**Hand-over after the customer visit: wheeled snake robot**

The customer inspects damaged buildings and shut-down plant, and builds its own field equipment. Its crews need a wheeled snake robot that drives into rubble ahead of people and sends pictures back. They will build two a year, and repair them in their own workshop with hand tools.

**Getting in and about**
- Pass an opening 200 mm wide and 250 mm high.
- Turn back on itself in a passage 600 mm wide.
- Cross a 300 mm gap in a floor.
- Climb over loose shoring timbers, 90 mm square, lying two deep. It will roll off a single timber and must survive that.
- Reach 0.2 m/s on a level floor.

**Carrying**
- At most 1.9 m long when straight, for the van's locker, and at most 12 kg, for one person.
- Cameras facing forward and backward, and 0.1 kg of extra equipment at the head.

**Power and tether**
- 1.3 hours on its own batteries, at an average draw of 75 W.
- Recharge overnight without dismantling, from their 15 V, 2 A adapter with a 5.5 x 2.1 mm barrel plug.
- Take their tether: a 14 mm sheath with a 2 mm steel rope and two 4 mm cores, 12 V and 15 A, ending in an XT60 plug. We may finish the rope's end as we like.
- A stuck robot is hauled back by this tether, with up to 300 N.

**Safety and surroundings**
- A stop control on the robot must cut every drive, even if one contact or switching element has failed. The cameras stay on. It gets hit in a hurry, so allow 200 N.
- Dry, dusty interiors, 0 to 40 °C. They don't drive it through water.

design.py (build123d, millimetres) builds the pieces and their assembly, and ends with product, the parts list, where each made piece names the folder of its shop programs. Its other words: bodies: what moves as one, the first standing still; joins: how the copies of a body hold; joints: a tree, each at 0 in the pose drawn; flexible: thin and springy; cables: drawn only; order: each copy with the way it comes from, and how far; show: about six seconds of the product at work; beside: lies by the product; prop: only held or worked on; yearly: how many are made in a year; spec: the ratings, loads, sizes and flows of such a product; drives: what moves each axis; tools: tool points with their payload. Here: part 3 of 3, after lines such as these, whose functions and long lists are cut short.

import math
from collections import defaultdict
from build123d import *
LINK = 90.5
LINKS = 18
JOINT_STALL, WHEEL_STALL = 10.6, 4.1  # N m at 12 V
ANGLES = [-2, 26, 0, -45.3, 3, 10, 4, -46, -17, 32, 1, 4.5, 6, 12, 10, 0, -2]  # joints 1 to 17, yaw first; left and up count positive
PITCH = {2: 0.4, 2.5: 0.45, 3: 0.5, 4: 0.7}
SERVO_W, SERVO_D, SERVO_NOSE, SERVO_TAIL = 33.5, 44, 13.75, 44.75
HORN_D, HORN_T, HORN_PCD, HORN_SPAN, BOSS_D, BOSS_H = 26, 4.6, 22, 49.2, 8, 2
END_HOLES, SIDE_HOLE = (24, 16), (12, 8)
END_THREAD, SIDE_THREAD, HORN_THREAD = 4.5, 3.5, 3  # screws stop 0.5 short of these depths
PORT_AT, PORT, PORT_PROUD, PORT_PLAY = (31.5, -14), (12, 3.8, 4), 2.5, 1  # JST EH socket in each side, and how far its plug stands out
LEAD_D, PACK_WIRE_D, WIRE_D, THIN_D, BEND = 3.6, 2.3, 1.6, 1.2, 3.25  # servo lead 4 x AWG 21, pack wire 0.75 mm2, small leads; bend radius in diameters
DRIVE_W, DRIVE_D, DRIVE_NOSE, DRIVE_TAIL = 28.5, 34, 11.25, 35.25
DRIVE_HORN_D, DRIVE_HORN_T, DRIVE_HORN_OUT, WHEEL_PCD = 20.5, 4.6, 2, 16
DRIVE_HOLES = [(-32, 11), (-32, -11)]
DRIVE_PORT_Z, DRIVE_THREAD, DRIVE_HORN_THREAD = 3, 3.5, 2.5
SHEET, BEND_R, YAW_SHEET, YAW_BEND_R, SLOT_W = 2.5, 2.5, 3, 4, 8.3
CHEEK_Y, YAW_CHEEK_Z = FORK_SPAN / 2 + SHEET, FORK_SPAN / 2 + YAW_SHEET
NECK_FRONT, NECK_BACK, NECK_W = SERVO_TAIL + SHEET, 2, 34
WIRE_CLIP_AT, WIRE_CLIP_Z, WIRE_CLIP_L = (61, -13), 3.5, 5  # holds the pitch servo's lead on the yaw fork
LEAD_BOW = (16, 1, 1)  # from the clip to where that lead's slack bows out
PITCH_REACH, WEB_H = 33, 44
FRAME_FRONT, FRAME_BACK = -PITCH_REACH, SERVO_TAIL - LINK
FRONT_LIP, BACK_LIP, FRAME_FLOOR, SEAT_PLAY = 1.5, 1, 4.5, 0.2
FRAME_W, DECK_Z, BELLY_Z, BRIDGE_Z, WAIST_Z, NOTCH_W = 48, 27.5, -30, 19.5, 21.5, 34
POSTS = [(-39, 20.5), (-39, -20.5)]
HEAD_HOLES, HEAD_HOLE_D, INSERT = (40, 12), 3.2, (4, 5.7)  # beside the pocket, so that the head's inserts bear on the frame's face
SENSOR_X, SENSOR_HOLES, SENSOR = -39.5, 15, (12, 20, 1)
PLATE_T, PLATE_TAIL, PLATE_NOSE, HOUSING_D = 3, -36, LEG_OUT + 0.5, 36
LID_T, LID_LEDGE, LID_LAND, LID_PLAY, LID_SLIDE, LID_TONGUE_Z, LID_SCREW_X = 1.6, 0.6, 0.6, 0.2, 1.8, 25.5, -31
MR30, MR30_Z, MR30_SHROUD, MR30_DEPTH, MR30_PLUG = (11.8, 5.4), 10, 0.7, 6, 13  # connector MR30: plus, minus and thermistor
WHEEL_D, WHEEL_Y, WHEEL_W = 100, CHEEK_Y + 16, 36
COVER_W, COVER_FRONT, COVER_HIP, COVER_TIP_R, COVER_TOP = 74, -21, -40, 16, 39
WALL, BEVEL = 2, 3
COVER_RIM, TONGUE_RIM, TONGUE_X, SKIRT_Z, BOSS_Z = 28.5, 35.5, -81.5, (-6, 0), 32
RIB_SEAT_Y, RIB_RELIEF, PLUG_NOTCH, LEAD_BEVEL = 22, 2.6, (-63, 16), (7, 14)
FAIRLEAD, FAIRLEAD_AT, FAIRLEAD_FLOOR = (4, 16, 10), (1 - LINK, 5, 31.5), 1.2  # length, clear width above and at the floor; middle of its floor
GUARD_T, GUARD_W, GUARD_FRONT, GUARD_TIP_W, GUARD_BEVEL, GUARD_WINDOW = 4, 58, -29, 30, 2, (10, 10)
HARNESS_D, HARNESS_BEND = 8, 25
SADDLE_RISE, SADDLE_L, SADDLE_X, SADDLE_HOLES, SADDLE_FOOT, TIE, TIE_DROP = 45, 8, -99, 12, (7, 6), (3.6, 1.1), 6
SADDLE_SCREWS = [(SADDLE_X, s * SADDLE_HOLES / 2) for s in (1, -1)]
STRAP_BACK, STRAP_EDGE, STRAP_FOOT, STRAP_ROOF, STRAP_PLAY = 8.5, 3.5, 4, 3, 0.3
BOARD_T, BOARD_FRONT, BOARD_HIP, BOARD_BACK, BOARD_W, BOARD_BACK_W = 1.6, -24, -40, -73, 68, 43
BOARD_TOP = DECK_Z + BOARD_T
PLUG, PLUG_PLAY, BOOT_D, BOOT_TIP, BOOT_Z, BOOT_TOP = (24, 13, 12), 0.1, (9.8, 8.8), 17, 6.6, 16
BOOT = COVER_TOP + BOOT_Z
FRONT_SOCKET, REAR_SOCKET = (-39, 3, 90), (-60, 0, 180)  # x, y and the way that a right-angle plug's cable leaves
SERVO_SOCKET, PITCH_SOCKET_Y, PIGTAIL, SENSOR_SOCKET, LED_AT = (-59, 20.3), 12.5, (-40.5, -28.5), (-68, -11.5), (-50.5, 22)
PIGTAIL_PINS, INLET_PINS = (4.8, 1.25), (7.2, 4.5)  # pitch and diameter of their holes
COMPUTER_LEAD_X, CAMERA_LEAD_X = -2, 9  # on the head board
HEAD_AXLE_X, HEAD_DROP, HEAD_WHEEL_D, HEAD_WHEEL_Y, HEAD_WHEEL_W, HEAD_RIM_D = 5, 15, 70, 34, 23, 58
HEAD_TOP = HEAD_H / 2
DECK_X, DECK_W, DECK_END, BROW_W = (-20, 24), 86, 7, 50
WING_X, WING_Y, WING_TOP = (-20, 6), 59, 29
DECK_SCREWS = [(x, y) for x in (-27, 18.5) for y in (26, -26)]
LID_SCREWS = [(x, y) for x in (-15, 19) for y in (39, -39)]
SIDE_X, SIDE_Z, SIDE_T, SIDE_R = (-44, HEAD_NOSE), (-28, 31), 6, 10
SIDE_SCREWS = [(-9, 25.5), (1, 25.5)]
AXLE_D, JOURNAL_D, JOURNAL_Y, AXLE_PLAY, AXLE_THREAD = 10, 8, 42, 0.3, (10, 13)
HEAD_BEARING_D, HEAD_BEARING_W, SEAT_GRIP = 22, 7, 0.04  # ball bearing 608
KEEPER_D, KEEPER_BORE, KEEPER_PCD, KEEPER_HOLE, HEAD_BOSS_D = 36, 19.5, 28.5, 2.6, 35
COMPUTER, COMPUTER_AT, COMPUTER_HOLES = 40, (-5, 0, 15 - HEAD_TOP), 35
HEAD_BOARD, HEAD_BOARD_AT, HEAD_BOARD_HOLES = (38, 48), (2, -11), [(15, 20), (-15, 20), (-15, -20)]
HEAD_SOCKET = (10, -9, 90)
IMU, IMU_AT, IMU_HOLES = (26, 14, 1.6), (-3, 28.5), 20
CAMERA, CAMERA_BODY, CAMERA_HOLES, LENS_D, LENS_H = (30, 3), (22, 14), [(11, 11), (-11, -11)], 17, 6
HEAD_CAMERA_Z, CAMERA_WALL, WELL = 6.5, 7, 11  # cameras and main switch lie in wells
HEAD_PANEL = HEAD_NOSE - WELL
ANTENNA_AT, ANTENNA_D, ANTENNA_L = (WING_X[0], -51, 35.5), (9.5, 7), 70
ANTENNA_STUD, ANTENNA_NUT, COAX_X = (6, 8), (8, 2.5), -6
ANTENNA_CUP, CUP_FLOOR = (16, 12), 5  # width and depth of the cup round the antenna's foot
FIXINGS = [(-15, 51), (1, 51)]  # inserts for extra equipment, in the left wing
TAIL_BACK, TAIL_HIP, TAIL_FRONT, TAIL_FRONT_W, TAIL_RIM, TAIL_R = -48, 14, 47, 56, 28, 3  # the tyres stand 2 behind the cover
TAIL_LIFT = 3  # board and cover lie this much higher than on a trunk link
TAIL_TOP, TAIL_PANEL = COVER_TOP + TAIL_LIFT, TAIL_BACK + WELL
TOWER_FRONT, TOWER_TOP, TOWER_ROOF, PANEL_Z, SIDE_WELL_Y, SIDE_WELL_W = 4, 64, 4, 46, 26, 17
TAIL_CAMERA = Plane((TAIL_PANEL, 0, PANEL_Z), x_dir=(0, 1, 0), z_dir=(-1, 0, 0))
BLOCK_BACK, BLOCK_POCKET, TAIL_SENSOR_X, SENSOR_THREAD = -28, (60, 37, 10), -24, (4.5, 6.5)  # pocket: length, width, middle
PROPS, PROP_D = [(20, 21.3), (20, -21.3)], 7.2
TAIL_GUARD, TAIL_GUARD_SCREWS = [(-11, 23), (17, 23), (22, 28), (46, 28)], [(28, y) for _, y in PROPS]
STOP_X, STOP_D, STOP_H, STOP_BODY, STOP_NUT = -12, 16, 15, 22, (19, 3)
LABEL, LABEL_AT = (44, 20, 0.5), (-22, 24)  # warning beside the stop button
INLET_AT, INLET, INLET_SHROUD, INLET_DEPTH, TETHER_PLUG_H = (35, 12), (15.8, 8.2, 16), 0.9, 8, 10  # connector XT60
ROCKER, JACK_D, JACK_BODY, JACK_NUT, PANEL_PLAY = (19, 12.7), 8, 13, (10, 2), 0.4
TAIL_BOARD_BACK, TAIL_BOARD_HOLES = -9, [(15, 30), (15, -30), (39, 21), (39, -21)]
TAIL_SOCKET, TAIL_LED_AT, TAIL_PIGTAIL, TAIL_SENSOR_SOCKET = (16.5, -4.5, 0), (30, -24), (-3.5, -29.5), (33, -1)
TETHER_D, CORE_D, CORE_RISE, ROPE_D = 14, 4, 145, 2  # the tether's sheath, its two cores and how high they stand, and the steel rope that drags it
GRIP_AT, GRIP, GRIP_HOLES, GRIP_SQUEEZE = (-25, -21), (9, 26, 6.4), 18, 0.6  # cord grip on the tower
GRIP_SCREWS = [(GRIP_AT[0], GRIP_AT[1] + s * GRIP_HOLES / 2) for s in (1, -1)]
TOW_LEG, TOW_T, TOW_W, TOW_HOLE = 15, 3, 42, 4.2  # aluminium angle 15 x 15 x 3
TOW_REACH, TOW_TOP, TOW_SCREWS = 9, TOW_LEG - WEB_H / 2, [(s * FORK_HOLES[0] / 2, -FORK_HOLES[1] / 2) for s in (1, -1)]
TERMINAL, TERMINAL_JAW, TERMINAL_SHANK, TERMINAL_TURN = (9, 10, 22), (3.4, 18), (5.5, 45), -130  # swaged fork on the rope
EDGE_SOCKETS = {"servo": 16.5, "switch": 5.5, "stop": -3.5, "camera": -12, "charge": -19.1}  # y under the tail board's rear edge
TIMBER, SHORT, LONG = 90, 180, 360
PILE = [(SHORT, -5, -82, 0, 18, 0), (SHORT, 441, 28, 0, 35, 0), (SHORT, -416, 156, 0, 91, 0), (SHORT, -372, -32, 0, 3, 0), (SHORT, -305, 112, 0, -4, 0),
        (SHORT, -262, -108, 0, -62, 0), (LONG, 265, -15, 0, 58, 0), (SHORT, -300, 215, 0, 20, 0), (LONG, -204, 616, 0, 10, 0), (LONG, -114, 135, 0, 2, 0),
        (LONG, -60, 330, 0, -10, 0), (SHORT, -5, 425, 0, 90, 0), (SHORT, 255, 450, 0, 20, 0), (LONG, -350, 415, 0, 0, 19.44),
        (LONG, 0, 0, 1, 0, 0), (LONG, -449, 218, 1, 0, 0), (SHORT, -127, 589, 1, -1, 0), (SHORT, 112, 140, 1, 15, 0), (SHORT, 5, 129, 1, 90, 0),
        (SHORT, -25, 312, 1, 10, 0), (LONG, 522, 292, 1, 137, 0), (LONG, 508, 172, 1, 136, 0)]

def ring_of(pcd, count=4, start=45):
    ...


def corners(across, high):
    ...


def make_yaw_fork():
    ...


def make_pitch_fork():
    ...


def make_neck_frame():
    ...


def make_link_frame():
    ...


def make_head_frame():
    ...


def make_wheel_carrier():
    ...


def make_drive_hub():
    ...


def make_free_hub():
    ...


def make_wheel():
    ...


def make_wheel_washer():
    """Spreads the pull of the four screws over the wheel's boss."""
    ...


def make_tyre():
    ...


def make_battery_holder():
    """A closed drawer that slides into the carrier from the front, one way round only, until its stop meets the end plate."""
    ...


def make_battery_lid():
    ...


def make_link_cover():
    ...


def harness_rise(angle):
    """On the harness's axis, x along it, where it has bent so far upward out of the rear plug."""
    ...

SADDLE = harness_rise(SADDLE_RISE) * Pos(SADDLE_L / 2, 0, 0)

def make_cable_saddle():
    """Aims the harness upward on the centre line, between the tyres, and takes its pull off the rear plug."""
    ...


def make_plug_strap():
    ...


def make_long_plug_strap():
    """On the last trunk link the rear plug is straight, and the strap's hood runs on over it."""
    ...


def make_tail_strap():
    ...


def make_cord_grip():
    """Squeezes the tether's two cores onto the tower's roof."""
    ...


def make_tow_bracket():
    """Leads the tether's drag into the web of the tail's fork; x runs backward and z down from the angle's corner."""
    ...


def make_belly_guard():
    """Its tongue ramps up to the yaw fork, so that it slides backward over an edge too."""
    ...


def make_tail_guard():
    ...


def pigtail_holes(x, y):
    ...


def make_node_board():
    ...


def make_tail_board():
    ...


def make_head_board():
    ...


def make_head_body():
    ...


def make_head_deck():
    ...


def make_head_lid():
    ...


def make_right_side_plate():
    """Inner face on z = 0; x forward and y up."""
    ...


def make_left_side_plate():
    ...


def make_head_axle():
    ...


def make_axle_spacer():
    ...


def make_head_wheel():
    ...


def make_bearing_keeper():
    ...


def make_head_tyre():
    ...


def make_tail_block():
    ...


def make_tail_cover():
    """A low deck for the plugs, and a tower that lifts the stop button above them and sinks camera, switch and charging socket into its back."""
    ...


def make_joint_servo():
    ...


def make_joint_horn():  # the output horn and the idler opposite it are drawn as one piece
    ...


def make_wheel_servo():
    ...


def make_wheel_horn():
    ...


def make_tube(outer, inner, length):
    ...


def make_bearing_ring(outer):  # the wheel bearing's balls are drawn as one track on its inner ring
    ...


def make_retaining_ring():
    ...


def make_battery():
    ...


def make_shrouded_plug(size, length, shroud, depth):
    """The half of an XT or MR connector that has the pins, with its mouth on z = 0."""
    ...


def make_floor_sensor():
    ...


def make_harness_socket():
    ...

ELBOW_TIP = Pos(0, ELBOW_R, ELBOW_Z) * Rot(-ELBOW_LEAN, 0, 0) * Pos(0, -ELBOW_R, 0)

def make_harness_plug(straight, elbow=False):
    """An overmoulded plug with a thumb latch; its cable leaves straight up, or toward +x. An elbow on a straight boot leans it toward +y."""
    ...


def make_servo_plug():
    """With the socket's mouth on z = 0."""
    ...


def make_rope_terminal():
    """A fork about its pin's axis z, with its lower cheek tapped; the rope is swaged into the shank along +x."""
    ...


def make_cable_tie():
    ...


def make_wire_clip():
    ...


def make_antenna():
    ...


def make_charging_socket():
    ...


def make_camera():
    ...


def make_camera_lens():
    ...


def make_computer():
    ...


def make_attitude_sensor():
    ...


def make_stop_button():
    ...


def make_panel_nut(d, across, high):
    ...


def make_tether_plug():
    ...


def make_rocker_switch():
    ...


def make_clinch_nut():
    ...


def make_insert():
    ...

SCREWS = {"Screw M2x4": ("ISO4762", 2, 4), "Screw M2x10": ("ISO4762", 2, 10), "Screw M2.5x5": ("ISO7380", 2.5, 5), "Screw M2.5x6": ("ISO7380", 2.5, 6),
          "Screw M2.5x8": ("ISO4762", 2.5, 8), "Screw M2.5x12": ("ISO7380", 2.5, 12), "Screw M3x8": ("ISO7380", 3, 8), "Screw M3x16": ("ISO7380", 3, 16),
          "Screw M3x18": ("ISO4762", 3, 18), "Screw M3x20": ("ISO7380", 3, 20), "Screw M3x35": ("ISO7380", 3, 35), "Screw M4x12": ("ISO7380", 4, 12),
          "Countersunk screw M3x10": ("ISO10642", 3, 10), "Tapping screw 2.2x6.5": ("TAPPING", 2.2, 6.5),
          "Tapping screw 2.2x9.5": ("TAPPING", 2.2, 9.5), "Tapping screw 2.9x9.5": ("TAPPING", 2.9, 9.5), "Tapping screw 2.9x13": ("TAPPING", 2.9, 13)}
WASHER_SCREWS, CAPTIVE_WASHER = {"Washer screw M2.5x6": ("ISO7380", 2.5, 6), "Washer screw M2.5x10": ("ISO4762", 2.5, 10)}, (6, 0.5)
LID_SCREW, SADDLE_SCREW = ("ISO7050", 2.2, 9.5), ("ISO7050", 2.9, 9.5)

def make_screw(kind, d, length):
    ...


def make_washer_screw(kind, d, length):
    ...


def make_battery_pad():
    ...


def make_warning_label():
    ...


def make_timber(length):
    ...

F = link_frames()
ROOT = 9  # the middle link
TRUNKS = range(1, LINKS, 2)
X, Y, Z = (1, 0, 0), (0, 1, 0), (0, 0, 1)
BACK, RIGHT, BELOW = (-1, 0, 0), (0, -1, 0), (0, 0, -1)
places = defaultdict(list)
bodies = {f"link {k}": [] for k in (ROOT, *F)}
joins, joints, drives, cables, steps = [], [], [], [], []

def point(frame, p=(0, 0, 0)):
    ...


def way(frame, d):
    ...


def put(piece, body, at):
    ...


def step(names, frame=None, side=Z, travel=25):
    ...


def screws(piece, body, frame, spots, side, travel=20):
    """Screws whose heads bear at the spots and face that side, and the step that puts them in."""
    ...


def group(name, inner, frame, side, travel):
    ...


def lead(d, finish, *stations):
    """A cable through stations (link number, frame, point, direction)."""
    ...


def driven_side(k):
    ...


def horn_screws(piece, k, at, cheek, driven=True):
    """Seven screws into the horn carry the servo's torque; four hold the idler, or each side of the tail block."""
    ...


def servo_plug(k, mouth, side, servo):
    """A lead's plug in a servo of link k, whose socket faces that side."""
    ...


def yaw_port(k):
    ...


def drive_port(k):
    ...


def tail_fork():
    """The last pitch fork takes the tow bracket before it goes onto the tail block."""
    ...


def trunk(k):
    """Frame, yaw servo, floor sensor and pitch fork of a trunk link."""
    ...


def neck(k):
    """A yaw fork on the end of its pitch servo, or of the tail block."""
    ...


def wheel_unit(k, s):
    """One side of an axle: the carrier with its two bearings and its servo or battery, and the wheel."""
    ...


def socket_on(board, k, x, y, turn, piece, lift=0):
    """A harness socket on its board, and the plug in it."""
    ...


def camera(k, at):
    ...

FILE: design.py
def head():
    body, f = "link 1", F[1]
    shell_, deck = put("Head body", body, f), put("Head deck", body, f)
    inserts = [put("Insert", body, f * Plane((FRAME_FRONT, y, z), z_dir=BACK).location) for y, z in corners(*HEAD_HOLES)]
    joins.extend([insert, shell_, "press"] for insert in inserts)  # knurled, and melted in with a hot tip
    fixings = [put("Insert", body, f * Pos(x, y, COVER_TOP - WALL)) for x, y in FIXINGS]
    joins.extend([insert, deck, "press"] for insert in fixings)
    order = [*group("head body", [step([shell_]), step(inserts, f, BACK, 10)], f, X, 20),
             screws("Screw M3x18", body, f, [(FRAME_BACK - BACK_LIP, y, z) for y, z in corners(*HEAD_HOLES)], BACK, 25),
             step([put("Computer", body, f * Pos(*COMPUTER_AT))], f, Z, 35),
             screws("Tapping screw 2.2x6.5", body, f * Pos(*COMPUTER_AT), [(x, y, BOARD_T) for x, y in corners(COMPUTER_HOLES, COMPUTER_HOLES)], Z),
             *camera(1, f * Plane((HEAD_PANEL, 0, HEAD_CAMERA_Z), Y, X).location),
             *group("head deck", [step([deck]), step(fixings, f, Z, 10)], f, Z, 25), screws("Tapping screw 2.9x9.5", body, f, [(x, y, HEAD_TOP + WALL) for x, y in DECK_SCREWS], Z)]
    mast = f * Plane(ANTENNA_AT, Y, BACK).location
    order += [step([put("Antenna", body, mast)], f, BACK, 12), step([put("Antenna nut", body, mast * Pos(0, 0, -CUP_FLOOR - ANTENNA_NUT[1]))], f, X, 10)]
    on_board, on_imu = f * Pos(*HEAD_BOARD_AT, DECK_Z), f * Pos(*IMU_AT, DECK_Z)
    board = put("Head board", body, on_board)
    socket, plug = socket_on(board, 1, HEAD_BOARD_AT[0] + HEAD_SOCKET[0], HEAD_BOARD_AT[1] + HEAD_SOCKET[1], HEAD_SOCKET[2], "Harness plug")
    order += [*group("head board", [step([board]), step([socket], f, Z)], f, Z, 20), screws("Tapping screw 2.2x6.5", body, on_board, [(x, y, BOARD_T) for x, y in HEAD_BOARD_HOLES], Z),
              step([put("Attitude sensor", body, on_imu)], f, Z), screws("Tapping screw 2.2x6.5", body, on_imu, [(s * IMU_HOLES / 2, 0, IMU[2]) for s in (1, -1)], Z),
              step([put("Head lid", body, f)], f, Z), screws("Tapping screw 2.9x9.5", body, f, [(x, y, COVER_TOP) for x, y in LID_SCREWS], Z), step([plug], f, Z),
              step([put("Head axle", body, f * Pos(HEAD_AXLE_X, 0, -HEAD_DROP) * Rot(90, 0, 0))], f, Y, 95)]
    for s, side in ((1, "left"), (-1, "right")):
        name, out = f"wheel 1 {side}", f * Pos(HEAD_AXLE_X, 0, -HEAD_DROP) * Rot(-90 * s, 0, 0)
        w, seat = out * Pos(0, 0, HEAD_WHEEL_Y), out * Pos(0, 0, JOURNAL_Y)
        wheel, tread, outer, inner = put("Head wheel", name, w), put("Head tyre", name, w), put("Head bearing outer ring", name, seat), put("Head bearing inner ring", body, seat)
        joins.extend([[outer, wheel, "press"], [tread, wheel, "glue"]])
        joints.append({"name": name, "type": "hinge", "on": body, "moves": name, "at": point(seat, (0, 0, HEAD_BEARING_W / 2)), "axis": way(f, Y)})
        order += [*group(name, [step([wheel]), step([tread], w, BELOW, 25), step([outer, inner], w, BELOW, 20), step([put("Bearing keeper", name, seat * Pos(0, 0, -SHEET))], w, BELOW, 20),
                                screws("Tapping screw 2.2x9.5", name, seat, [(x, y, -SHEET) for x, y in ring_of(KEEPER_PCD, 3, 0)], BELOW)], w, Z, 30),
                  step([put("Axle spacer", body, seat * Pos(0, 0, HEAD_BEARING_W))], w, Z, 15),
                  step([put(f"{side.title()} side plate", body, f * Plane((0, s * WING_Y, 0), (-s, 0, 0), (0, s, 0)).location)], w, Z),
                  screws("Tapping screw 2.9x13", body, f, [(x, s * (WING_Y + SIDE_T), z) for x, z in SIDE_SCREWS], (0, s, 0)),
                  screws("Screw M4x12", body, out, [(0, 0, WING_Y + SIDE_T)], Z)]
    return order


def skid(piece, k, at, holes):
    return [step([put(piece, f"link {k}", at)], at, BELOW), screws("Countersunk screw M3x10", f"link {k}", at, [(x, y, -GUARD_T) for x, y in holes], BELOW)]


def dress(k):
    """Board, cover, guard and plugs of a trunk link."""
    body, f, last = f"link {k}", F[k], k == TRUNKS[-1]
    board = put("Node board", body, f * Pos(0, 0, DECK_Z))
    sockets, plugs = zip(socket_on(board, k, *FRONT_SOCKET, "Angled harness plug" if k > 1 else "Harness plug"),
                         socket_on(board, k, *REAR_SOCKET, "Straight harness plug" if last else "Harness plug"))
    bench, tying = [step([put("Link cover", body, f)])], []
    if not last:
        saddle, tie = put("Cable saddle", body, f), put("Cable tie", body, f * SADDLE)
        joins.append([tie, saddle, "tie"])
        bench += [step([saddle], f, Z), screws("Saddle screw", body, f, [(x, y, TONGUE_RIM) for x, y in SADDLE_SCREWS], BELOW)]
        tying = [{"put": [tie], "in_place": "tied"}]
    order = [*group(f"board {k}", [step([board]), step(list(sockets), f, Z)], f, Z, 20), *group(f"cover {k}", bench, f, Z, 55),
             *(screws("Screw M2.5x8", body, f, [(SIDE_HOLE[0] - LINK, s * RIB_SEAT_Y, SIDE_HOLE[1])], (0, s, 0), 15) for s in (1, -1))]
    if k > 1:
        order += [step(list(plugs), f, Z), step([put("Long plug strap" if last else "Plug strap", body, f * Pos(0, 0, COVER_TOP))], f, Z),
                  screws("Screw M3x20", body, f, [(x, y, COVER_TOP + STRAP_FOOT) for x, y in POSTS], Z, 25)]
    else:
        order += [screws("Screw M3x16", body, f, [(x, y, COVER_TOP) for x, y in POSTS], Z, 25), step(list(plugs), f, Z)]
    order += [*tying, servo_plug(k, yaw_port(k), (0, -driven_side(k), 0), "Joint servo")]
    if not last:
        order.append(servo_plug(k + 1, (*PORT_AT, SERVO_W / 2), Z, "Joint servo"))
    return [*order, *skid("Belly guard", k, f * Pos(0, 0, BELLY_Z), POSTS)]


TOW_PIN = F[LINKS] * Pos(-PITCH_REACH - TOW_REACH, 0, TOW_TOP - TOW_T / 2) * Rot(0, 0, TERMINAL_TURN)

def dress_tail():
    """The tail's cover takes its controls and its board on the bench, and is wired there with all sockets in the open."""
    body, f = f"link {LINKS}", F[LINKS]
    cover, board = put("Tail cover", body, f), put("Tail board", body, f * Pos(0, 0, DECK_Z + TAIL_LIFT))
    socket, plug = socket_on(board, LINKS, *TAIL_SOCKET, "Straight harness plug", TAIL_LIFT)
    mouth, stop = f * Pos(*INLET_AT, BOARD_TOP + TAIL_LIFT + INLET[2]), f * Pos(STOP_X, 0, TOWER_TOP)
    jack = f * TAIL_CAMERA.location * Pos(-SIDE_WELL_Y, 0, 0)
    inlet, tether = put("Tether inlet", body, mouth), put("Tether plug", body, mouth)
    rocker = put("Main switch", body, f * TAIL_CAMERA.location * Pos(SIDE_WELL_Y, 0, 0) * Rot(0, 0, 90))
    label = put("Warning label", body, f * Pos(*LABEL_AT, TOWER_TOP))
    joins.extend([[inlet, board, "solder"], [tether, inlet, "press"], [rocker, cover, "snap"], [label, cover, "glue"]])  # sprung contacts hold the plug
    terminal, pin = put("Rope terminal", body, TOW_PIN), screws("Screw M4x12", body, TOW_PIN, [(0, 0, TERMINAL[1] / 2)], Z, 13)
    bench = [step([cover]), step([label], f, Z), step([put("Charging socket", body, jack)], f, BACK), step([put("Charging socket nut", body, jack * Pos(0, 0, -WALL - JACK_NUT[1]))], f, X, 14),
             step([put("Stop button", body, stop)], f, Z, 30), step([put("Stop button nut", body, stop * Pos(0, 0, -TOWER_ROOF - STOP_NUT[1]))], f, BELOW, 45),
             *camera(LINKS, f * TAIL_CAMERA.location), step([rocker], f, BACK, 30), *group("tail board", [step([board]), step([socket, inlet], f, Z)], f, BELOW, 35),
             screws("Tapping screw 2.2x6.5", body, f, [(x, y, DECK_Z + TAIL_LIFT) for x, y in TAIL_BOARD_HOLES], BELOW)]
    return [step([terminal], TOW_PIN, X), pin, *group("tail cover", bench, f, Z, 40), step([plug, tether], f, Z), step([put("Tail strap", body, f * Pos(0, 0, TAIL_TOP))], f, Z),
            screws("Screw M3x35", body, f, [(x, y, TAIL_TOP + STRAP_FOOT) for x, y in PROPS], Z, 40), step([put("Cord grip", body, f * Pos(*GRIP_AT, TOWER_TOP))], f, Z),
            screws("Tapping screw 2.9x13", body, f, [(x, y, TOWER_TOP + GRIP[2]) for x, y in GRIP_SCREWS], Z), *skid("Tail guard", LINKS, f * Pos(0, 0, -SERVO_W / 2), TAIL_GUARD_SCREWS)]


# The spine goes together from the head backward; then come the carriers, the covers, the packs and last the wheels.
# Machine screws have a locking patch. Each board gets its leads on the bench; their other ends are plugged into servos, sensor and pack from outside.
steps += [*trunk(1), *head()]
for k in range(2, LINKS + 1, 2):
    behind = min(k + 1, LINKS)
    steps += [*group(f"neck {k}", neck(k), F[k], BACK, 40), *horn_screws("Washer screw M2.5x6", k, F[k] * Pos(LINK, 0, 0), YAW_CHEEK_Z)]
    steps += [*group(f"trunk {behind}", trunk(behind) if k < LINKS else tail_fork(), F[behind], BACK, 45),
              *horn_screws("Screw M2.5x5", behind, F[behind] * Rot(-90, 0, 0), CHEEK_Y, driven=k < LINKS)]
AXLES = [*TRUNKS[1:], LINKS]
wheels_on = [s for k in AXLES for side in (1, -1) for s in wheel_unit(k, side)]
steps += [*(s for k in TRUNKS for s in dress(k)), *dress_tail(), *wheels_on]

timbers = [put("Long timber" if length == LONG else "Short timber", f"link {ROOT}", Pos(x, y, layer * TIMBER) * Rot(0, 0, heading) * Rot(0, -rise, 0))
           for length, x, y, layer, heading, rise in PILE]
LIES_ON = {14: [0, 6], 15: [2, 7, 9], 16: [8, 11], 17: [6, 9, 10], 18: [9], 19: [10], 20: [6, 12], 21: [1, 6, 10]}
joins.extend([timbers[upper], timbers[lower], "rests"] for upper in LIES_ON for lower in LIES_ON[upper])
order = [*(step([name], Location(), Z, 200) for name in timbers), *group("robot", steps, Location(), Z, 250)]

# Supply: nine 3S packs (11.1 V, 25 A each) and the tether (12 V, 15 A) feed one 12 V trunk, each through its own fuse, switching transistor and diode.
# The main switch grounds ON, which works all ten transistors: at OFF neither packs nor tether reach the trunk.
# Harness: 3 + 3 cores of 0.75 mm2 for the trunk, and six of 0.25 mm2: an RS-485 pair, ON, RUN_HIGH, RUN_LOW and CHARGE. Three contacts a pole bear 3 x 5.5 = 16.5 A
# in the full plug. Every loop has a 15 A fuse at each end, and the controller sets the servos' current limits so that their sum stays under that.
# Servo rail: on each board two transistors in series join it to the trunk. One contact of the stop button grounds RUN_LOW for the first, the other feeds
# RUN_HIGH for the second; either cuts all drives, and the tail's controller reads both lines.
# Each servo holds its own driver and encoder, and takes rail and bus by its maker's JST EH lead of 4 x AWG 21 (0.41 mm2), which bears the 4.4 A of a stall
# until the servo's overload trip ends it. A 4.5 A fuse for each lead opens on a short. The servos have no brakes.
# A node board feeds its link's yaw and wheel servos and the pitch servo behind; the first has no wheel servo or pack, the last no pitch servo.
# Each pack's pigtail has two silicone wires of 0.75 mm2 behind a 10 A fuse, and a third for the pack's thermistor.
# Charging: a 15 V, 2 A adapter in the tail's socket feeds CHARGE through a fuse and a diode. Each pack has its own charger LTC4079, which works with the main switch off:
# 0.2 A up to 12.57 V, only while the thermistor reads 0 to 40 deg C, and ended by its timer.
# Logic: 3.3 V, 0.15 A on each node board for its controller and floor sensor; 5 V, 2 A on the head and tail boards for computer and cameras.
HEAD_LEAD_D = 6
SLEEVE, WIRE, RED = "black rubber", "#202020 plastic", "#8f1420 plastic"
# Harness loops, 325 free. Both ends point upward and backward on the centre line, so that a loop stays clear of the tyres over the joints' whole range,
# and of the tongue ahead, which swings over its plug when the neck stands upright.
# For each: how far it runs out of its saddle, two points that it swings toward on the neck that it spans, and how far it runs into its plug
LOOPS = {1: (76, (160, 139, 170), (177, -224, 179), 93), 3: (84, (108, 195, 116), (-157, -14, 156), 61), 5: (77, (-32, -234, 101), (-181, -16, 52), 73),
         7: (91, (-47, -110, 39), (-144, -120, 56), 84), 9: (85, (96, 140, 247), (-146, -19, 208), 63), 11: (85, (30, 98, 249), (-194, -4, 143), 48),
         13: (81, (64, 75, 271), (-206, -20, 153), 41), 15: (95, (204, 111, 218), (-166, 19, 214), 25)}
TAIL_ARCH = 68  # the loop to the tail, 165 free, spans a yaw joint only: how far it runs out of each plug
TETHER = [(899, 1224), (730, 1332), (556, 1404), (398, 1396), (244, 1388)]


def harness(k):
    """From the rear plug of link k over its saddle, and in a loop to the angled plug on the next cover."""
    behind = k + 2
    seat, boot = F[k] * SADDLE * Pos(SADDLE_L / 2, 0, 0), F[behind] * Pos(*FRONT_SOCKET[:2], COVER_TOP) * Rot(0, 0, FRONT_SOCKET[2]) * ELBOW_TIP
    out, first, second, into = LOOPS[k]
    curve = Bezier(point(seat), point(seat, (out, 0, 0)), point(F[k + 1], first), point(F[k + 1], second), point(boot, (0, 0, into)), point(boot))
    lead(HARNESS_D, SLEEVE, *[(k, F[k] * harness_rise(SADDLE_RISE * n / 2), (0, 0, 0), X) for n in range(3)], (k, seat, (0, 0, 0), X),
         *[(link, Location(), curve @ t, curve % t) for link, shares in ((k, (0.1, 0.2)), (k + 1, (0.4, 0.5, 0.6)), (behind, (0.8, 0.9))) for t in shares], (behind, boot, (0, 0, 0), BELOW))


def tail_harness(k):
    """A half circle between two straight plugs, which bends to no less than five diameters as the joint turns."""
    start, end = F[k] * Pos(*REAR_SOCKET[:2], COVER_TOP + BOOT_TOP), F[LINKS] * Pos(*TAIL_SOCKET[:2], TAIL_TOP + BOOT_TOP)
    curve = Bezier(point(start), point(start, (0, 0, TAIL_ARCH + TAIL_LIFT)), point(end, (0, 0, TAIL_ARCH)), point(end))
    lead(HARNESS_D, SLEEVE, *[(link, Location(), curve @ t, curve % t) for link, t in ((k, 0), (k, 0.25), (LINKS, 0.7), (LINKS, 1))])


def local(k, d, finish, *stations):
    lead(d, finish, *[(k, F[k], p, along) for p, along in stations])


def rounded(d, *points):
    """Stations of a cable that runs straight from point to point, with a bend of BEND diameters at each corner."""
    points = [Vector(p) for p in points]
    runs = [(b - a).normalized() for a, b in zip(points, points[1:])]
    stations = [(points[0], runs[0])]
    for corner, u, v in zip(points[1:], runs, runs[1:]):
        turn, inward, count = math.radians(u.get_angle(v)), (v - u * u.dot(v)).normalized(), math.ceil(u.get_angle(v) / 33)
        centre = corner + (inward - u * math.tan(turn / 2)) * BEND * d
        for a in (turn * n / count for n in range(count + 1)):
            stations.append((centre + (u * math.sin(a) - inward * math.cos(a)) * BEND * d, u * math.cos(a) + inward * math.sin(a)))
    return [*stations, (points[-1], runs[-1])]


def laid(k, d, finish, *points):
    local(k, d, finish, *rounded(d, *points))


def pack_wires(k, pads, ways):
    """Minus, plus and thermistor: out of the inner side of the pack's plug, upward, and by their ways to their pads. Places are given for a pack on the right."""
    (plus, minus), (sense,) = (holes for holes, _ in pigtail_holes(*pads[:2]))
    x, y = PLATE_TAIL - MR30_PLUG, MR30[1] / 2 - MR30_Z - CHEEK_Y - 1
    wires = ((PACK_WIRE_D, WIRE, x + 1.8, 0, minus), (PACK_WIRE_D, RED, x + 4.6, 0, plus), (THIN_D, WIRE, x + 3.2, 3.5, sense))
    for (d, colour, u, z, pad), between in zip(wires, ways):
        points = [(u, y, z), (u, y + BEND * d + 1.5, z), *between[:-1], (*pad, between[-1]), (*pad, pads[2])]
        laid(k, d, colour, *[(a, b * driven_side(k), c) for a, b, c in points])


for k in TRUNKS:
    s, (sx, sy), (fx, fy) = driven_side(k), SERVO_SOCKET, SENSOR_SOCKET
    (tail_harness if k == TRUNKS[-1] else harness)(k)
    laid(k, THIN_D, WIRE, (fx, fy - 3, DECK_Z - 1.5), (fx, fy - 8, DECK_Z - 1.5), (fx, fy - 8, -24.2), (SENSOR_X - SENSOR[0], 0, -24.2), (SENSOR_X - SENSOR[0] / 2, 0, -24.2))
    swing = -s * (SERVO_W / 2 + PORT_PROUD + BEND * LEAD_D)
    laid(k, LEAD_D, WIRE, (sx, -s * sy, DECK_Z), (sx, -s * sy, 14.5), (sx, swing, 2.5), (sx, swing, PORT_AT[1]), yaw_port(k))
    if k > 1:
        laid(k, LEAD_D, WIRE, (sx, s * sy, DECK_Z), (sx, s * sy, 12), (-46, *drive_port(k)[1:]), drive_port(k))
        pack_wires(k, (*PIGTAIL, DECK_Z), [[DECK_Z - 6]] * 3)  # the board has pads for the pigtail on both sides
    if k + 1 < LINKS:  # the pitch servo's lead crosses the yaw axis in an S, 56 free from board to clip, which is slack at both ends of the turn; it does not cross the pitch joint
        clip, level = (*WIRE_CLIP_AT, YAW_CHEEK_Z + WIRE_CLIP_Z), YAW_CHEEK_Z + WIRE_CLIP_Z
        lead(LEAD_D, WIRE, *[(k, F[k], (BOARD_BACK - u, PITCH_SOCKET_Y, BOARD_TOP + 2), BACK) for u in (0, 2)], (k, F[k] * Pos(*FAIRLEAD_AT), (0, 1.5, LEAD_D / 2 + 0.3), (-1, -1.1, 0)),
             (k + 1, F[k + 1] * Pos(*clip), LEAD_BOW, (-1, -0.4, -0.1)),
             *[(k + 1, F[k + 1] * Pos(*clip), (u * WIRE_CLIP_L / 2, 0, 0), BACK) for u in (1, -1)],
             *[(k + 1, F[k + 1], p, along) for p, along in rounded(LEAD_D, (NECK_FRONT, PORT_AT[1], level), (*PORT_AT, level), (*PORT_AT, SERVO_W / 2))[1:]])

# Head: the harness from the first node board, then computer, camera, attitude sensor and antenna
head_x, head_y, bow_y = HEAD_BOARD_AT[0] + HEAD_SOCKET[0], HEAD_BOARD_AT[1] + HEAD_SOCKET[1] + BOOT_TIP, FRONT_SOCKET[1] + BOOT_TIP
bow, board_edge, header = bow_y + BEND * HEAD_LEAD_D + 1, HEAD_BOARD_AT[1] + HEAD_BOARD[1] / 2 - 1, COMPUTER_AT[2] + 8
laid(1, HEAD_LEAD_D, SLEEVE, (FRONT_SOCKET[0], bow_y, BOOT), (FRONT_SOCKET[0], bow, BOOT), (head_x, bow, BOOT), (head_x, head_y, BOOT))
local(1, WIRE_D, WIRE, ((COMPUTER_LEAD_X, board_edge, BOARD_TOP + 2), Y), ((COMPUTER_LEAD_X, 18.5, HEAD_TOP), BELOW), ((COMPUTER_LEAD_X, 15, header), BELOW))
local(1, THIN_D, RED, ((CAMERA_LEAD_X, board_edge, BOARD_TOP + 2), Y), ((CAMERA_LEAD_X - 2, 18, HEAD_TOP), (-0.4, 0, -1)), ((4, 8, HEAD_CAMERA_Z + 4), RIGHT),
      ((HEAD_PANEL - CAMERA_BODY[1], 0, HEAD_CAMERA_Z + 4), X))
local(1, THIN_D, WIRE, ((IMU_AT[0] - 1, IMU_AT[1] - IMU[1] / 2, BOARD_TOP + 1.5), RIGHT), ((IMU_AT[0] - 1, 16, HEAD_TOP), BELOW), ((-8, 15, header), BELOW))
local(1, THIN_D, WIRE, ((ANTENNA_AT[0] + ANTENNA_STUD[1], *ANTENNA_AT[1:]), X), ((COAX_X, -DECK_W / 2 - 2, ANTENNA_AT[2]), Y), ((COAX_X, 11, ANTENNA_AT[2]), Y),
      ((COAX_X - 1, 19, HEAD_TOP + 3), BELOW), ((-18, 8, COMPUTER_AT[2] + BOARD_T), BELOW))


def edge_socket(name, pin=0):
    return (TAIL_BOARD_BACK, EDGE_SOCKETS[name] + pin, DECK_Z + TAIL_LIFT - 2), X


# Tail: stop button (a pair for each contact), main switch, charging socket, camera, wheel servo, pack and floor sensor to the tail board
for s, colour in ((1, RED), (-1, WIRE)):
    local(LINKS, THIN_D, colour, ((STOP_X - 3, EDGE_SOCKETS["stop"] + 1.25 * s, TOWER_TOP - STOP_BODY), BELOW), edge_socket("stop", 1.25 * s))
    local(LINKS, THIN_D, colour, ((TAIL_PANEL + 17, SIDE_WELL_Y, PANEL_Z - 3 * s), X), ((-14, 19, 43 - 2 * s), (0, -2, -1)), ((-15, 9 + 1.25 * s, 35), (0, -1, -2)), edge_socket("switch", 1.25 * s))
    local(LINKS, WIRE_D, colour, ((TAIL_PANEL + JACK_BODY, 2 * s - SIDE_WELL_Y, PANEL_Z), X), ((-16.5, 1.5 * s - 23, 37), (0, 0.4, -1)), edge_socket("charge", s))
local(LINKS, THIN_D, RED, ((TAIL_PANEL + CAMERA_BODY[1], -7, PANEL_Z - 7), X), ((-16, -10, 34), (1, -0.7, -2)), edge_socket("camera"))
slit, (_, pad_y) = (WEB_H / 2 + TAIL_RIM) / 2, TAIL_PIGTAIL  # the leads leave between the fork's web and the tower
laid(LINKS, LEAD_D, WIRE, edge_socket("servo")[0], (TAIL_BOARD_BACK - 5, *edge_socket("servo")[0][1:]), (-26, 18.5, slit), (TAIL_BACK, 18.5, slit), (TAIL_BACK, *drive_port(LINKS)[1:]), drive_port(LINKS))
pack_wires(LINKS, (*TAIL_PIGTAIL, BOARD_TOP + TAIL_LIFT), [[(-46, pad_y + 1, 17), (-29, pad_y, 28), (-19, pad_y, 42), 42], [(-43, pad_y + 1, 14), (-26, pad_y - 3, 25), (-15, pad_y - 3, 46), 46],
                                                           [(-45, pad_y - 4, 17), (-30, pad_y - 4, 28), (-18, pad_y - 4, 50), 50]])
local(LINKS, THIN_D, WIRE, ((TAIL_SENSOR_X + SENSOR[0] / 2, 0, -19.4), X), ((-13, 0, -14.5), (0.2, 0, 1)), ((TAIL_SENSOR_SOCKET[0] - 3, TAIL_SENSOR_SOCKET[1], DECK_Z + TAIL_LIFT - 1.5), X))
# The tether is dragged by the steel rope that runs in its sheath, and is pinned to the tow bracket. Its two cores are longer than the rope and stay slack:
# they rise from their plug in a loop, pass the cord grip, and leave backward above the tyres.
along_floor, grip_z = (Vector(TETHER[1]) - Vector(TETHER[0])).normalized(), TOWER_TOP + (CORE_D - GRIP_SQUEEZE) / 2
for s in (1, -1):
    x, y = INLET_AT[0] - s * INLET_PINS[0] / 2, GRIP_AT[1] + s * CORE_D / 2
    loop = [((x, INLET_AT[1], BOARD_TOP + TAIL_LIFT + INLET[2] + TETHER_PLUG_H), Z), ((x, INLET_AT[1], CORE_RISE), Z), ((x / 2, (INLET_AT[1] + y) / 2, CORE_RISE + 25), (-1, -1, 0)), ((0, y, CORE_RISE), BELOW),
            *rounded(CORE_D, (0, y, CORE_RISE), (0, y, grip_z), (TAIL_BACK, y, grip_z))[1:]]
    slack = [((-88 - 2 * s, -45, 20), (-0.2, -0.7, -1)), ((-45 - 2 * s, -170, CORE_D - WHEEL_D / 2), RIGHT)]
    lead(CORE_D, RED, *[(LINKS, F[LINKS], p, along) for p, along in loop + slack], (ROOT, Location(), (*TETHER[0], TETHER_D / 2 + 3 * s), along_floor))
lead(ROPE_D, "steel", (LINKS, TOW_PIN, (TERMINAL_SHANK[1], 0, 0), X), (ROOT, Location(), (*TETHER[0], TETHER_D / 2), Vector(*TETHER[0], TETHER_D / 2) - TOW_PIN.position))
lead(TETHER_D, SLEEVE, *[(ROOT, Location(), (*p, TETHER_D / 2), Vector(b) - Vector(a)) for a, p, b in zip([TETHER[0], *TETHER], TETHER, [*TETHER[1:], TETHER[-1]])])


SHOW = [(17, 30, 4, 2.9, -12, -8, 6, 4, 0, -0.6, 6, 1.6, -6, -1.1, -20, 0.4, -7),
        (42, 51, 5, 12, -12, -21, 6, 10, -2, 0.7, 10, 2.1, 12, -5.1, -16, 2.8, -37),
        (16, 48, -3, 23.5, 2, -35.3, -1, 16.4, -3, 1.5, 1, -1.7, 19, -0.3, 14, 0.3, -26),
        (-25, 45, -8, 22, 18, -29, -10, 12, -3, 8.7, -12, -18.8, 8, 10, 30, -0.3, 11),
        (-42, 46, -2, 7.3, 13, -9, -7, 4.1, 0, 12.7, -15, -20.7, -10, 3, 16, 5.6, 37),
        (-16, 51, 1, -1, -5, 5, 2, -3, -1, 7.9, -1, -2.1, -18, -18.9, -11, 12.7, 26),
        (25, 46, 3, 2, -18, 3, 9, -3, 0, -0.9, 9, 7.3, -13, -10.8, -28, 4.4, -12),
        (28, 24, 2, -2, -8, 2, 4, -1, -2, 0.3, 7, 1.2, 9, -2.2, -11, 0.9, -25),
        (0,) * len(ANGLES)]
BEAT, WHEEL_SPEED = 0.7, 240


def moment(n, turns):
    bends = {f"{'yaw' if k % 2 else 'pitch'} {k}": turn for k, turn in enumerate(turns, 1)}
    wheels = {j["name"]: round(n * BEAT * WHEEL_SPEED) for j in joints if j["name"].startswith("wheel")}
    return {"move": bends | wheels, "seconds": BEAT, "steady": True}


if __name__ == "__main__":
    def copies(piece, shape):
        return [at * shape for at in places[piece]]

    assembly = Compound(children=[
        *copies("Link frame", make_link_frame()),  # Link frame
        *copies("Head frame", make_head_frame()),  # Head frame
        *copies("Neck frame", make_neck_frame()),  # Neck frame
        *copies("Yaw fork", make_yaw_fork()),  # Yaw fork
        *copies("Pitch fork", make_pitch_fork()),  # Pitch fork
        *copies("Wheel carrier", make_wheel_carrier()),  # Wheel carrier
        *copies("Drive hub", make_drive_hub()),  # Drive hub
        *copies("Free hub", make_free_hub()),  # Free hub
        *copies("Wheel", make_wheel()),  # Wheel
        *copies("Wheel washer", make_wheel_washer()),  # Wheel washer
        *copies("Tyre", make_tyre()),  # Tyre
        *copies("Battery holder", make_battery_holder()),  # Battery holder
        *copies("Battery lid", make_battery_lid()),  # Battery lid
        *copies("Link cover", make_link_cover()),  # Link cover
        *copies("Cable saddle", make_cable_saddle()),  # Cable saddle
        *copies("Plug strap", make_plug_strap()),  # Plug strap
        *copies("Long plug strap", make_long_plug_strap()),  # Long plug strap
        *copies("Belly guard", make_belly_guard()),  # Belly guard
        *copies("Node board", make_node_board()),  # Node board
        *copies("Head body", make_head_body()),  # Head body
        *copies("Head deck", make_head_deck()),  # Head deck
        *copies("Head lid", make_head_lid()),  # Head lid
        *copies("Left side plate", make_left_side_plate()),  # Left side plate
        *copies("Right side plate", make_right_side_plate()),  # Right side plate
        *copies("Head axle", make_head_axle()),  # Head axle
        *copies("Axle spacer", make_axle_spacer()),  # Axle spacer
        *copies("Head wheel", make_head_wheel()),  # Head wheel
        *copies("Bearing keeper", make_bearing_keeper()),  # Bearing keeper
        *copies("Head tyre", make_head_tyre()),  # Head tyre
        *copies("Head board", make_head_board()),  # Head board
        *copies("Tail block", make_tail_block()),  # Tail block
        *copies("Tail cover", make_tail_cover()),  # Tail cover
        *copies("Tail guard", make_tail_guard()),  # Tail guard
        *copies("Tail board", make_tail_board()),  # Tail board
        *copies("Tail strap", make_tail_strap()),  # Tail strap
        *copies("Cord grip", make_cord_grip()),  # Cord grip
        *copies("Tow bracket", make_tow_bracket()),  # Tow bracket
        *copies("Joint servo", make_joint_servo()),  # Joint servo
        *copies("Joint horn", make_joint_horn()),  # Joint horn
        *copies("Wheel servo", make_wheel_servo()),  # Wheel servo
        *copies("Wheel horn", make_wheel_horn()),  # Wheel horn
        *copies("Retaining ring", make_retaining_ring()),  # Retaining ring
        *copies("Battery", make_battery()),  # Battery
        *copies("Battery pad", make_battery_pad()),  # Battery pad
        *copies("Warning label", make_warning_label()),  # Warning label
        *copies("Battery plug", make_shrouded_plug(MR30, MR30_PLUG, MR30_SHROUD, MR30_DEPTH)),  # Battery plug
        *copies("Floor sensor", make_floor_sensor()),  # Floor sensor
        *copies("Harness socket", make_harness_socket()),  # Harness socket
        *copies("Harness plug", make_harness_plug(straight=False)),  # Harness plug
        *copies("Straight harness plug", make_harness_plug(straight=True)),  # Straight harness plug
        *copies("Angled harness plug", make_harness_plug(straight=True, elbow=True)),  # Angled harness plug
        *copies("Servo plug", make_servo_plug()),  # Servo plug
        *copies("Rope terminal", make_rope_terminal()),  # Rope terminal
        *copies("Cable tie", make_cable_tie()),  # Cable tie
        *copies("Wire clip", make_wire_clip()),  # Wire clip
        *copies("Camera", make_camera()),  # Camera
        *copies("Camera lens", make_camera_lens()),  # Camera lens
        *copies("Computer", make_computer()),  # Computer
        *copies("Attitude sensor", make_attitude_sensor()),  # Attitude sensor
        *copies("Antenna", make_antenna()),  # Antenna
        *copies("Antenna nut", make_panel_nut(ANTENNA_STUD[0], *ANTENNA_NUT)),  # Antenna nut
        *copies("Charging socket", make_charging_socket()),  # Charging socket
        *copies("Charging socket nut", make_panel_nut(JACK_D, *JACK_NUT)),  # Charging socket nut
        *copies("Stop button", make_stop_button()),  # Stop button
        *copies("Tether plug", make_tether_plug()),  # Tether plug
        *copies("Clinch nut", make_clinch_nut()),  # Clinch nut
        *copies("Insert", make_insert()),  # Insert
        *copies("Stop button nut", make_panel_nut(STOP_D, *STOP_NUT)),  # Stop button nut
        *copies("Tether inlet", make_shrouded_plug(INLET, INLET[2], INLET_SHROUD, INLET_DEPTH)),  # Tether inlet
        *copies("Main switch", make_rocker_switch()),  # Main switch
        *copies("Bearing outer ring", make_bearing_ring(outer=True)),  # Bearing outer ring
        *copies("Bearing inner ring", make_bearing_ring(outer=False)),  # Bearing inner ring
        *copies("Head bearing outer ring", make_tube(HEAD_BEARING_D, 12.7, HEAD_BEARING_W)),  # Head bearing outer ring
        *copies("Head bearing inner ring", make_tube(12.5, JOURNAL_D, HEAD_BEARING_W)),  # Head bearing inner ring
        *copies("Long timber", make_timber(LONG)),  # Long timber
        *copies("Short timber", make_timber(SHORT)),  # Short timber
        *copies("Screw M2x4", make_screw(*SCREWS["Screw M2x4"])),  # Screw M2x4
        *copies("Screw M2x10", make_screw(*SCREWS["Screw M2x10"])),  # Screw M2x10
        *copies("Screw M2.5x6", make_screw(*SCREWS["Screw M2.5x6"])),  # Screw M2.5x6
        *copies("Screw M2.5x8", make_screw(*SCREWS["Screw M2.5x8"])),  # Screw M2.5x8
        *copies("Screw M2.5x5", make_screw(*SCREWS["Screw M2.5x5"])),  # Screw M2.5x5
        *copies("Screw M2.5x12", make_screw(*SCREWS["Screw M2.5x12"])),  # Screw M2.5x12
        *copies("Washer screw M2.5x6", make_washer_screw(*WASHER_SCREWS["Washer screw M2.5x6"])),  # Washer screw M2.5x6
        *copies("Washer screw M2.5x10", make_washer_screw(*WASHER_SCREWS["Washer screw M2.5x10"])),  # Washer screw M2.5x10
        *copies("Lid screw", make_screw(*LID_SCREW)),  # Lid screw
        *copies("Saddle screw", make_screw(*SADDLE_SCREW)),  # Saddle screw
        *copies("Screw M3x8", make_screw(*SCREWS["Screw M3x8"])),  # Screw M3x8
        *copies("Screw M3x16", make_screw(*SCREWS["Screw M3x16"])),  # Screw M3x16
        *copies("Screw M3x18", make_screw(*SCREWS["Screw M3x18"])),  # Screw M3x18
        *copies("Screw M3x20", make_screw(*SCREWS["Screw M3x20"])),  # Screw M3x20
        *copies("Screw M3x35", make_screw(*SCREWS["Screw M3x35"])),  # Screw M3x35
        *copies("Screw M4x12", make_screw(*SCREWS["Screw M4x12"])),  # Screw M4x12
        *copies("Countersunk screw M3x10", make_screw(*SCREWS["Countersunk screw M3x10"])),  # Countersunk screw M3x10
        *copies("Tapping screw 2.2x6.5", make_screw(*SCREWS["Tapping screw 2.2x6.5"])),  # Tapping screw 2.2x6.5
        *copies("Tapping screw 2.2x9.5", make_screw(*SCREWS["Tapping screw 2.2x9.5"])),  # Tapping screw 2.2x9.5
        *copies("Tapping screw 2.9x9.5", make_screw(*SCREWS["Tapping screw 2.9x9.5"])),  # Tapping screw 2.9x9.5
        *copies("Tapping screw 2.9x13", make_screw(*SCREWS["Tapping screw 2.9x13"])),  # Tapping screw 2.9x13
    ])

ANODISED, BRIGHT, BLACK, RUBBER, BOARD = "#1b1c1f anodised aluminium", "aluminium", "#17181a plastic", "black rubber", "#14181a plastic"


def made(piece, material, finish, threads=()):
    return {piece: {"folder": piece.lower().replace(" ", "_"), "material": material, "finish": finish, **({"threads": list(threads)} if threads else {})}}


def tapped(d, spots, into, depth):
    return [{"male": False, "d": d, "pitch": PITCH[d], "from": list(p), "to": list(Vector(p) + Vector(into) * depth)} for p in spots]


def thread(d, pitch, start, end, male=True):
    """One thread on the z axis; a negative pitch cuts its own."""
    return [{"male": male, "d": d, "pitch": pitch, "from": [0, 0, start], "to": [0, 0, end]}]


JOINT_SERVO = "bus servo Dynamixel XM540-W270-R with horn and idler, 12 V, 4.4 A stall, 272.5:1, absolute encoder"
WHEEL_SERVO = "bus servo Dynamixel XM430-W350-R, 12 V, 2.3 A stall, 353.5:1, absolute encoder"
WHEEL_BEARING, CAMERA_UNIT = "ball bearing 6705-2RS C3 25x32x4", "Wi-Fi camera module 5 V 1 W with M12 lens"
product = {
    "name": "Wheeled snake robot",
    "yearly": 2,
    "pieces": {
        **made("Link frame", "aluminium 6061-T6", ANODISED),
        **made("Head frame", "aluminium 6061-T6", ANODISED),
        **made("Neck frame", "aluminium 5052-H32", BRIGHT),
        **made("Yaw fork", "aluminium 5052-H32", ANODISED),
        **made("Pitch fork", "aluminium 5052-H32", ANODISED),
        **made("Wheel carrier", "aluminium 6061-T6", ANODISED),
        **made("Drive hub", "aluminium 6061-T6", BRIGHT),
        **made("Free hub", "aluminium 6061-T6", BRIGHT),
        **made("Wheel", "PETG", BLACK),
        **made("Wheel washer", "aluminium 5052-H32", ANODISED),
        **made("Tyre", "TPU", RUBBER),  # tyres are turned from polyurethane tube, as so few don't pay for a mould
        **made("Battery holder", "PETG", BLACK),
        **made("Battery lid", "PETG", BLACK),
        **made("Link cover", "PETG", BLACK),
        **made("Cable saddle", "PETG", BLACK),
        **made("Plug strap", "PETG", BLACK),
        **made("Long plug strap", "PETG", BLACK),
        **made("Belly guard", "acetal (POM)", BLACK),
        **made("Node board", "FR4", BOARD),
        **made("Head body", "PETG", BLACK),
        **made("Head deck", "PETG", BLACK),
        **made("Head lid", "PETG", BLACK),
        **made("Left side plate", "PETG", BLACK),
        **made("Right side plate", "PETG", BLACK),
        **made("Head axle", "aluminium 6061-T6", BRIGHT),
        **made("Axle spacer", "aluminium 6061-T6", BRIGHT),
        **made("Head wheel", "PETG", BLACK),
        **made("Bearing keeper", "aluminium 5052-H32", BRIGHT),
        **made("Head tyre", "TPU", RUBBER),
        **made("Head board", "FR4", BOARD),
        **made("Tail block", "aluminium 6061-T6", ANODISED),
        **made("Tail cover", "PETG", BLACK),
        **made("Tail guard", "acetal (POM)", BLACK),
        **made("Tail board", "FR4", BOARD),
        **made("Tail strap", "PETG", BLACK),
        **made("Cord grip", "PETG", BLACK),
        **made("Tow bracket", "aluminium 6061-T6", ANODISED),

        "Joint servo": {"bought": JOINT_SERVO, "finish": "#222326 plastic", "material": "aluminium", "grams": 150,
                        "threads": tapped(2.5, [(SERVO_TAIL, y, z) for y, z in corners(*END_HOLES)], BACK, END_THREAD)
                        + [t for s in (1, -1) for t in tapped(2.5, [(SIDE_HOLE[0], s * SERVO_W / 2, z) for z in (SIDE_HOLE[1], -SIDE_HOLE[1])], (0, -s, 0), SIDE_THREAD)]},
        "Joint horn": {"bought": JOINT_SERVO, "finish": "aluminium", "material": "aluminium", "grams": 22,
                       "threads": [t for s in (1, -1) for t in tapped(2.5, [(x, y, s * HORN_SPAN / 2) for x, y in ring_of(HORN_PCD, 8)], (0, 0, -s), HORN_THREAD)]},
        "Wheel servo": {"bought": WHEEL_SERVO, "finish": "#222326 plastic", "material": "aluminium", "grams": 76,
                        "threads": tapped(2.5, [(x, y, DRIVE_D) for x, y in DRIVE_HOLES], BELOW, DRIVE_THREAD)},
        "Wheel horn": {"bought": WHEEL_SERVO, "finish": "aluminium", "material": "aluminium", "grams": 6,
                       "threads": tapped(2, [(x, y, DRIVE_D + DRIVE_HORN_OUT) for x, y in ring_of(WHEEL_PCD, 8)], BELOW, DRIVE_HORN_THREAD)},
        "Bearing outer ring": {"bought": WHEEL_BEARING, "finish": "steel", "material": "steel", "grams": 4.5},
        "Bearing inner ring": {"bought": WHEEL_BEARING, "finish": "steel", "material": "steel", "grams": 2.5},
        "Head bearing outer ring": {"bought": "BEARING 608"},
        "Head bearing inner ring": {"bought": "BEARING 608"},
        "Retaining ring": {"bought": "light spiral retaining ring for a 32 mm bore", "finish": "steel", "material": "spring steel", "flexible": True},
        "Battery": {"bought": "lithium polymer pack 3S 11.1 V 1000 mAh 25C with protection and balancing circuit, thermistor and MR30 socket", "finish": "#1a2146 plastic", "grams": 88},
        "Battery pad": {"bought": "self-adhesive foam tape 20 x 1.5, 50 long", "finish": RUBBER, "material": "foam"},
        "Battery plug": {"bought": "right-angle plug MR30, three poles, 15 A, keyed", "finish": BLACK, "material": "PA6", "grams": 1.5},
        "Floor sensor": {"bought": "time-of-flight distance sensor module VL6180X 3.3 V with JST SH socket", "finish": BOARD, "grams": 1},
        "Harness socket": {"bought": "Molex Micro-Fit 3.0 header 43045-1212, 12 ways, 5.5 A a pin with all ways loaded", "finish": BLACK, "grams": 1.5},
        "Harness plug": {"bought": "overmoulded right-angle Micro-Fit 3.0 plug, 12 ways, keyed and latched", "finish": BLACK, "material": "PA6", "grams": 4.5},
        "Straight harness plug": {"bought": "overmoulded straight Micro-Fit 3.0 plug, 12 ways, keyed and latched", "finish": BLACK, "material": "PA6", "grams": 4.5},
        "Angled harness plug": {"bought": "overmoulded Micro-Fit 3.0 plug with 45 degree boot, 12 ways, keyed and latched", "finish": BLACK, "material": "PA6", "grams": 4.5},
        "Servo plug": {"bought": "keyed plug JST EHR-4 of the servo maker's lead, 4 x AWG 21", "finish": "#e8e4d8 plastic", "material": "PA6"},
        "Rope terminal": {"bought": "swaged fork terminal for 2 mm wire rope, tapped M4, 2 kN", "finish": "steel", "material": "stainless steel 316",
                          "threads": thread(4, PITCH[4], -TERMINAL_JAW[0] / 2, -TERMINAL[1] / 2, male=False)},
        "Cable tie": {"bought": "nylon cable tie 3.6 x 100", "finish": BLACK, "material": "PA6", "flexible": True},
        "Wire clip": {"bought": "self-adhesive nylon clip for a lead of 3.5 to 4 mm", "finish": BLACK, "material": "PA6"},
        "Camera": {"bought": CAMERA_UNIT, "finish": BLACK, "grams": 18},
        "Camera lens": {"bought": CAMERA_UNIT, "finish": "#12343c glass", "material": "glass", "grams": 1},
        "Computer": {"bought": "single-board computer NanoPi NEO Air with Wi-Fi radio, 5 V 2 W", "finish": "#1d3f8a plastic", "grams": 14},
        "Attitude sensor": {"bought": "attitude sensor module BNO055 3.3 V with JST SH socket", "finish": "#1d3f8a plastic", "grams": 3},
        "Antenna": {"bought": "panel-mount rod antenna 2.4 GHz with U.FL lead", "finish": BLACK, "grams": 8, "threads": thread(ANTENNA_STUD[0], 0.75, 0, -ANTENNA_STUD[1])},
        "Antenna nut": {"bought": "panel nut M6x0.75", "finish": "blackened steel", "material": "steel", "threads": thread(ANTENNA_STUD[0], 0.75, 0, ANTENNA_NUT[1], male=False)},
        "Charging socket": {"bought": "JACK 5.5x2.1"},
        "Charging socket nut": {"bought": "panel nut M8x1", "finish": "steel", "material": "steel", "threads": thread(JACK_D, 1, 0, JACK_NUT[1], male=False)},
        "Stop button": {"bought": "latching mushroom stop button 16 mm, two opening contacts, 24 V 1 A", "finish": "#b3121c plastic", "grams": 12, "threads": thread(STOP_D, 1, 0, -11)},
        "Stop button nut": {"bought": "panel nut M16x1", "finish": BLACK, "material": "PA6", "threads": thread(STOP_D, 1, 0, STOP_NUT[1], male=False)},
        "Warning label": {"bought": "self-adhesive polyester label 44 x 20, printed 'STOP DROPS RAISED LINKS - KEEP CLEAR'", "finish": "#f2c200 plastic", "grams": 0.6},
        "Tether inlet": {"bought": "board socket XT60PB-M 30 A", "finish": BLACK, "grams": 4},
        "Tether plug": {"bought": "plug XT60-F 30 A, keyed", "finish": "#8f1420 plastic", "grams": 4},
        "Main switch": {"bought": "snap-in rocker switch KCD1 21x15, one pole, 6 A", "finish": BLACK, "material": "PA6", "grams": 4},
        "Long timber": {"bought": f"planed pine {TIMBER} x {TIMBER} x {LONG}", "finish": "pine", "material": "pine", "prop": True},
        "Short timber": {"bought": f"planed pine {TIMBER} x {TIMBER} x {SHORT}", "finish": "pine", "material": "pine", "prop": True},
        "Clinch nut": {"bought": "CLINCH M3"},
        "Insert": {"bought": "INSERT M3x5.7"},
        **{name: {"bought": f"{kind} {'' if kind == 'TAPPING' else 'M'}{d}x{length}", "finish": "blackened steel"} for name, (kind, d, length) in SCREWS.items()},
        **{name: {"bought": f"socket screw M{d}x{length} with {'button' if kind == 'ISO7380' else 'cap'} head and captive washer", "finish": "blackened steel", "material": "steel",
                  "threads": thread(d, PITCH[d], 0, CAPTIVE_WASHER[1] - length)} for name, (kind, d, length) in WASHER_SCREWS.items()},
        "Lid screw": {"bought": "countersunk tapping screw ISO 7050 2.2x9.5", "finish": "blackened steel", "material": "steel", "threads": thread(LID_SCREW[1], -0.8, -LID_T, -LID_SCREW[2])},
        "Saddle screw": {"bought": "countersunk tapping screw ISO 7050 2.9x9.5", "finish": "blackened steel", "material": "steel", "threads": thread(SADDLE_SCREW[1], -1.1, -WALL, -SADDLE_SCREW[2])},
    },
    "bodies": bodies,
    "joins": joins,
    "joints": sorted(joints, key=lambda j: (j["moves"].startswith("wheel"), abs(int(j["moves"].split()[1]) - ROOT))),
    "drives": drives,
    "tools": [{"on": "Camera-1", "at": point(F[1], (HEAD_PANEL, 0, HEAD_CAMERA_Z)), "payload_kg": 0.1}],
    "cables": cables,
    "order": order,
    "beside": [timbers[n] for n in (3, 4, 5, 8, 11, 13)],
    "show": [moment(n, turns) for n, turns in enumerate(SHOW, 1)],
    "spec": {"grams": 9200, "volts": 12, "watts": 75, "run_hours": 1.3,
             "loads": [{"on": "Stop button-1", "newtons": 200, "way": list(BELOW), "at": point(F[LINKS], (STOP_X, 0, TOWER_TOP + STOP_H))},
                       {"on": "Tow bracket-1", "newtons": 300, "way": way(TOW_PIN, X), "at": point(TOW_PIN)},  # the robot hauled back by its tether
                       {"joint": "pitch 4", "newton_metres": JOINT_STALL}, {"joint": "yaw 3", "newton_metres": JOINT_STALL}, {"joint": "wheel 2 left", "newton_metres": WHEEL_STALL}]},
}
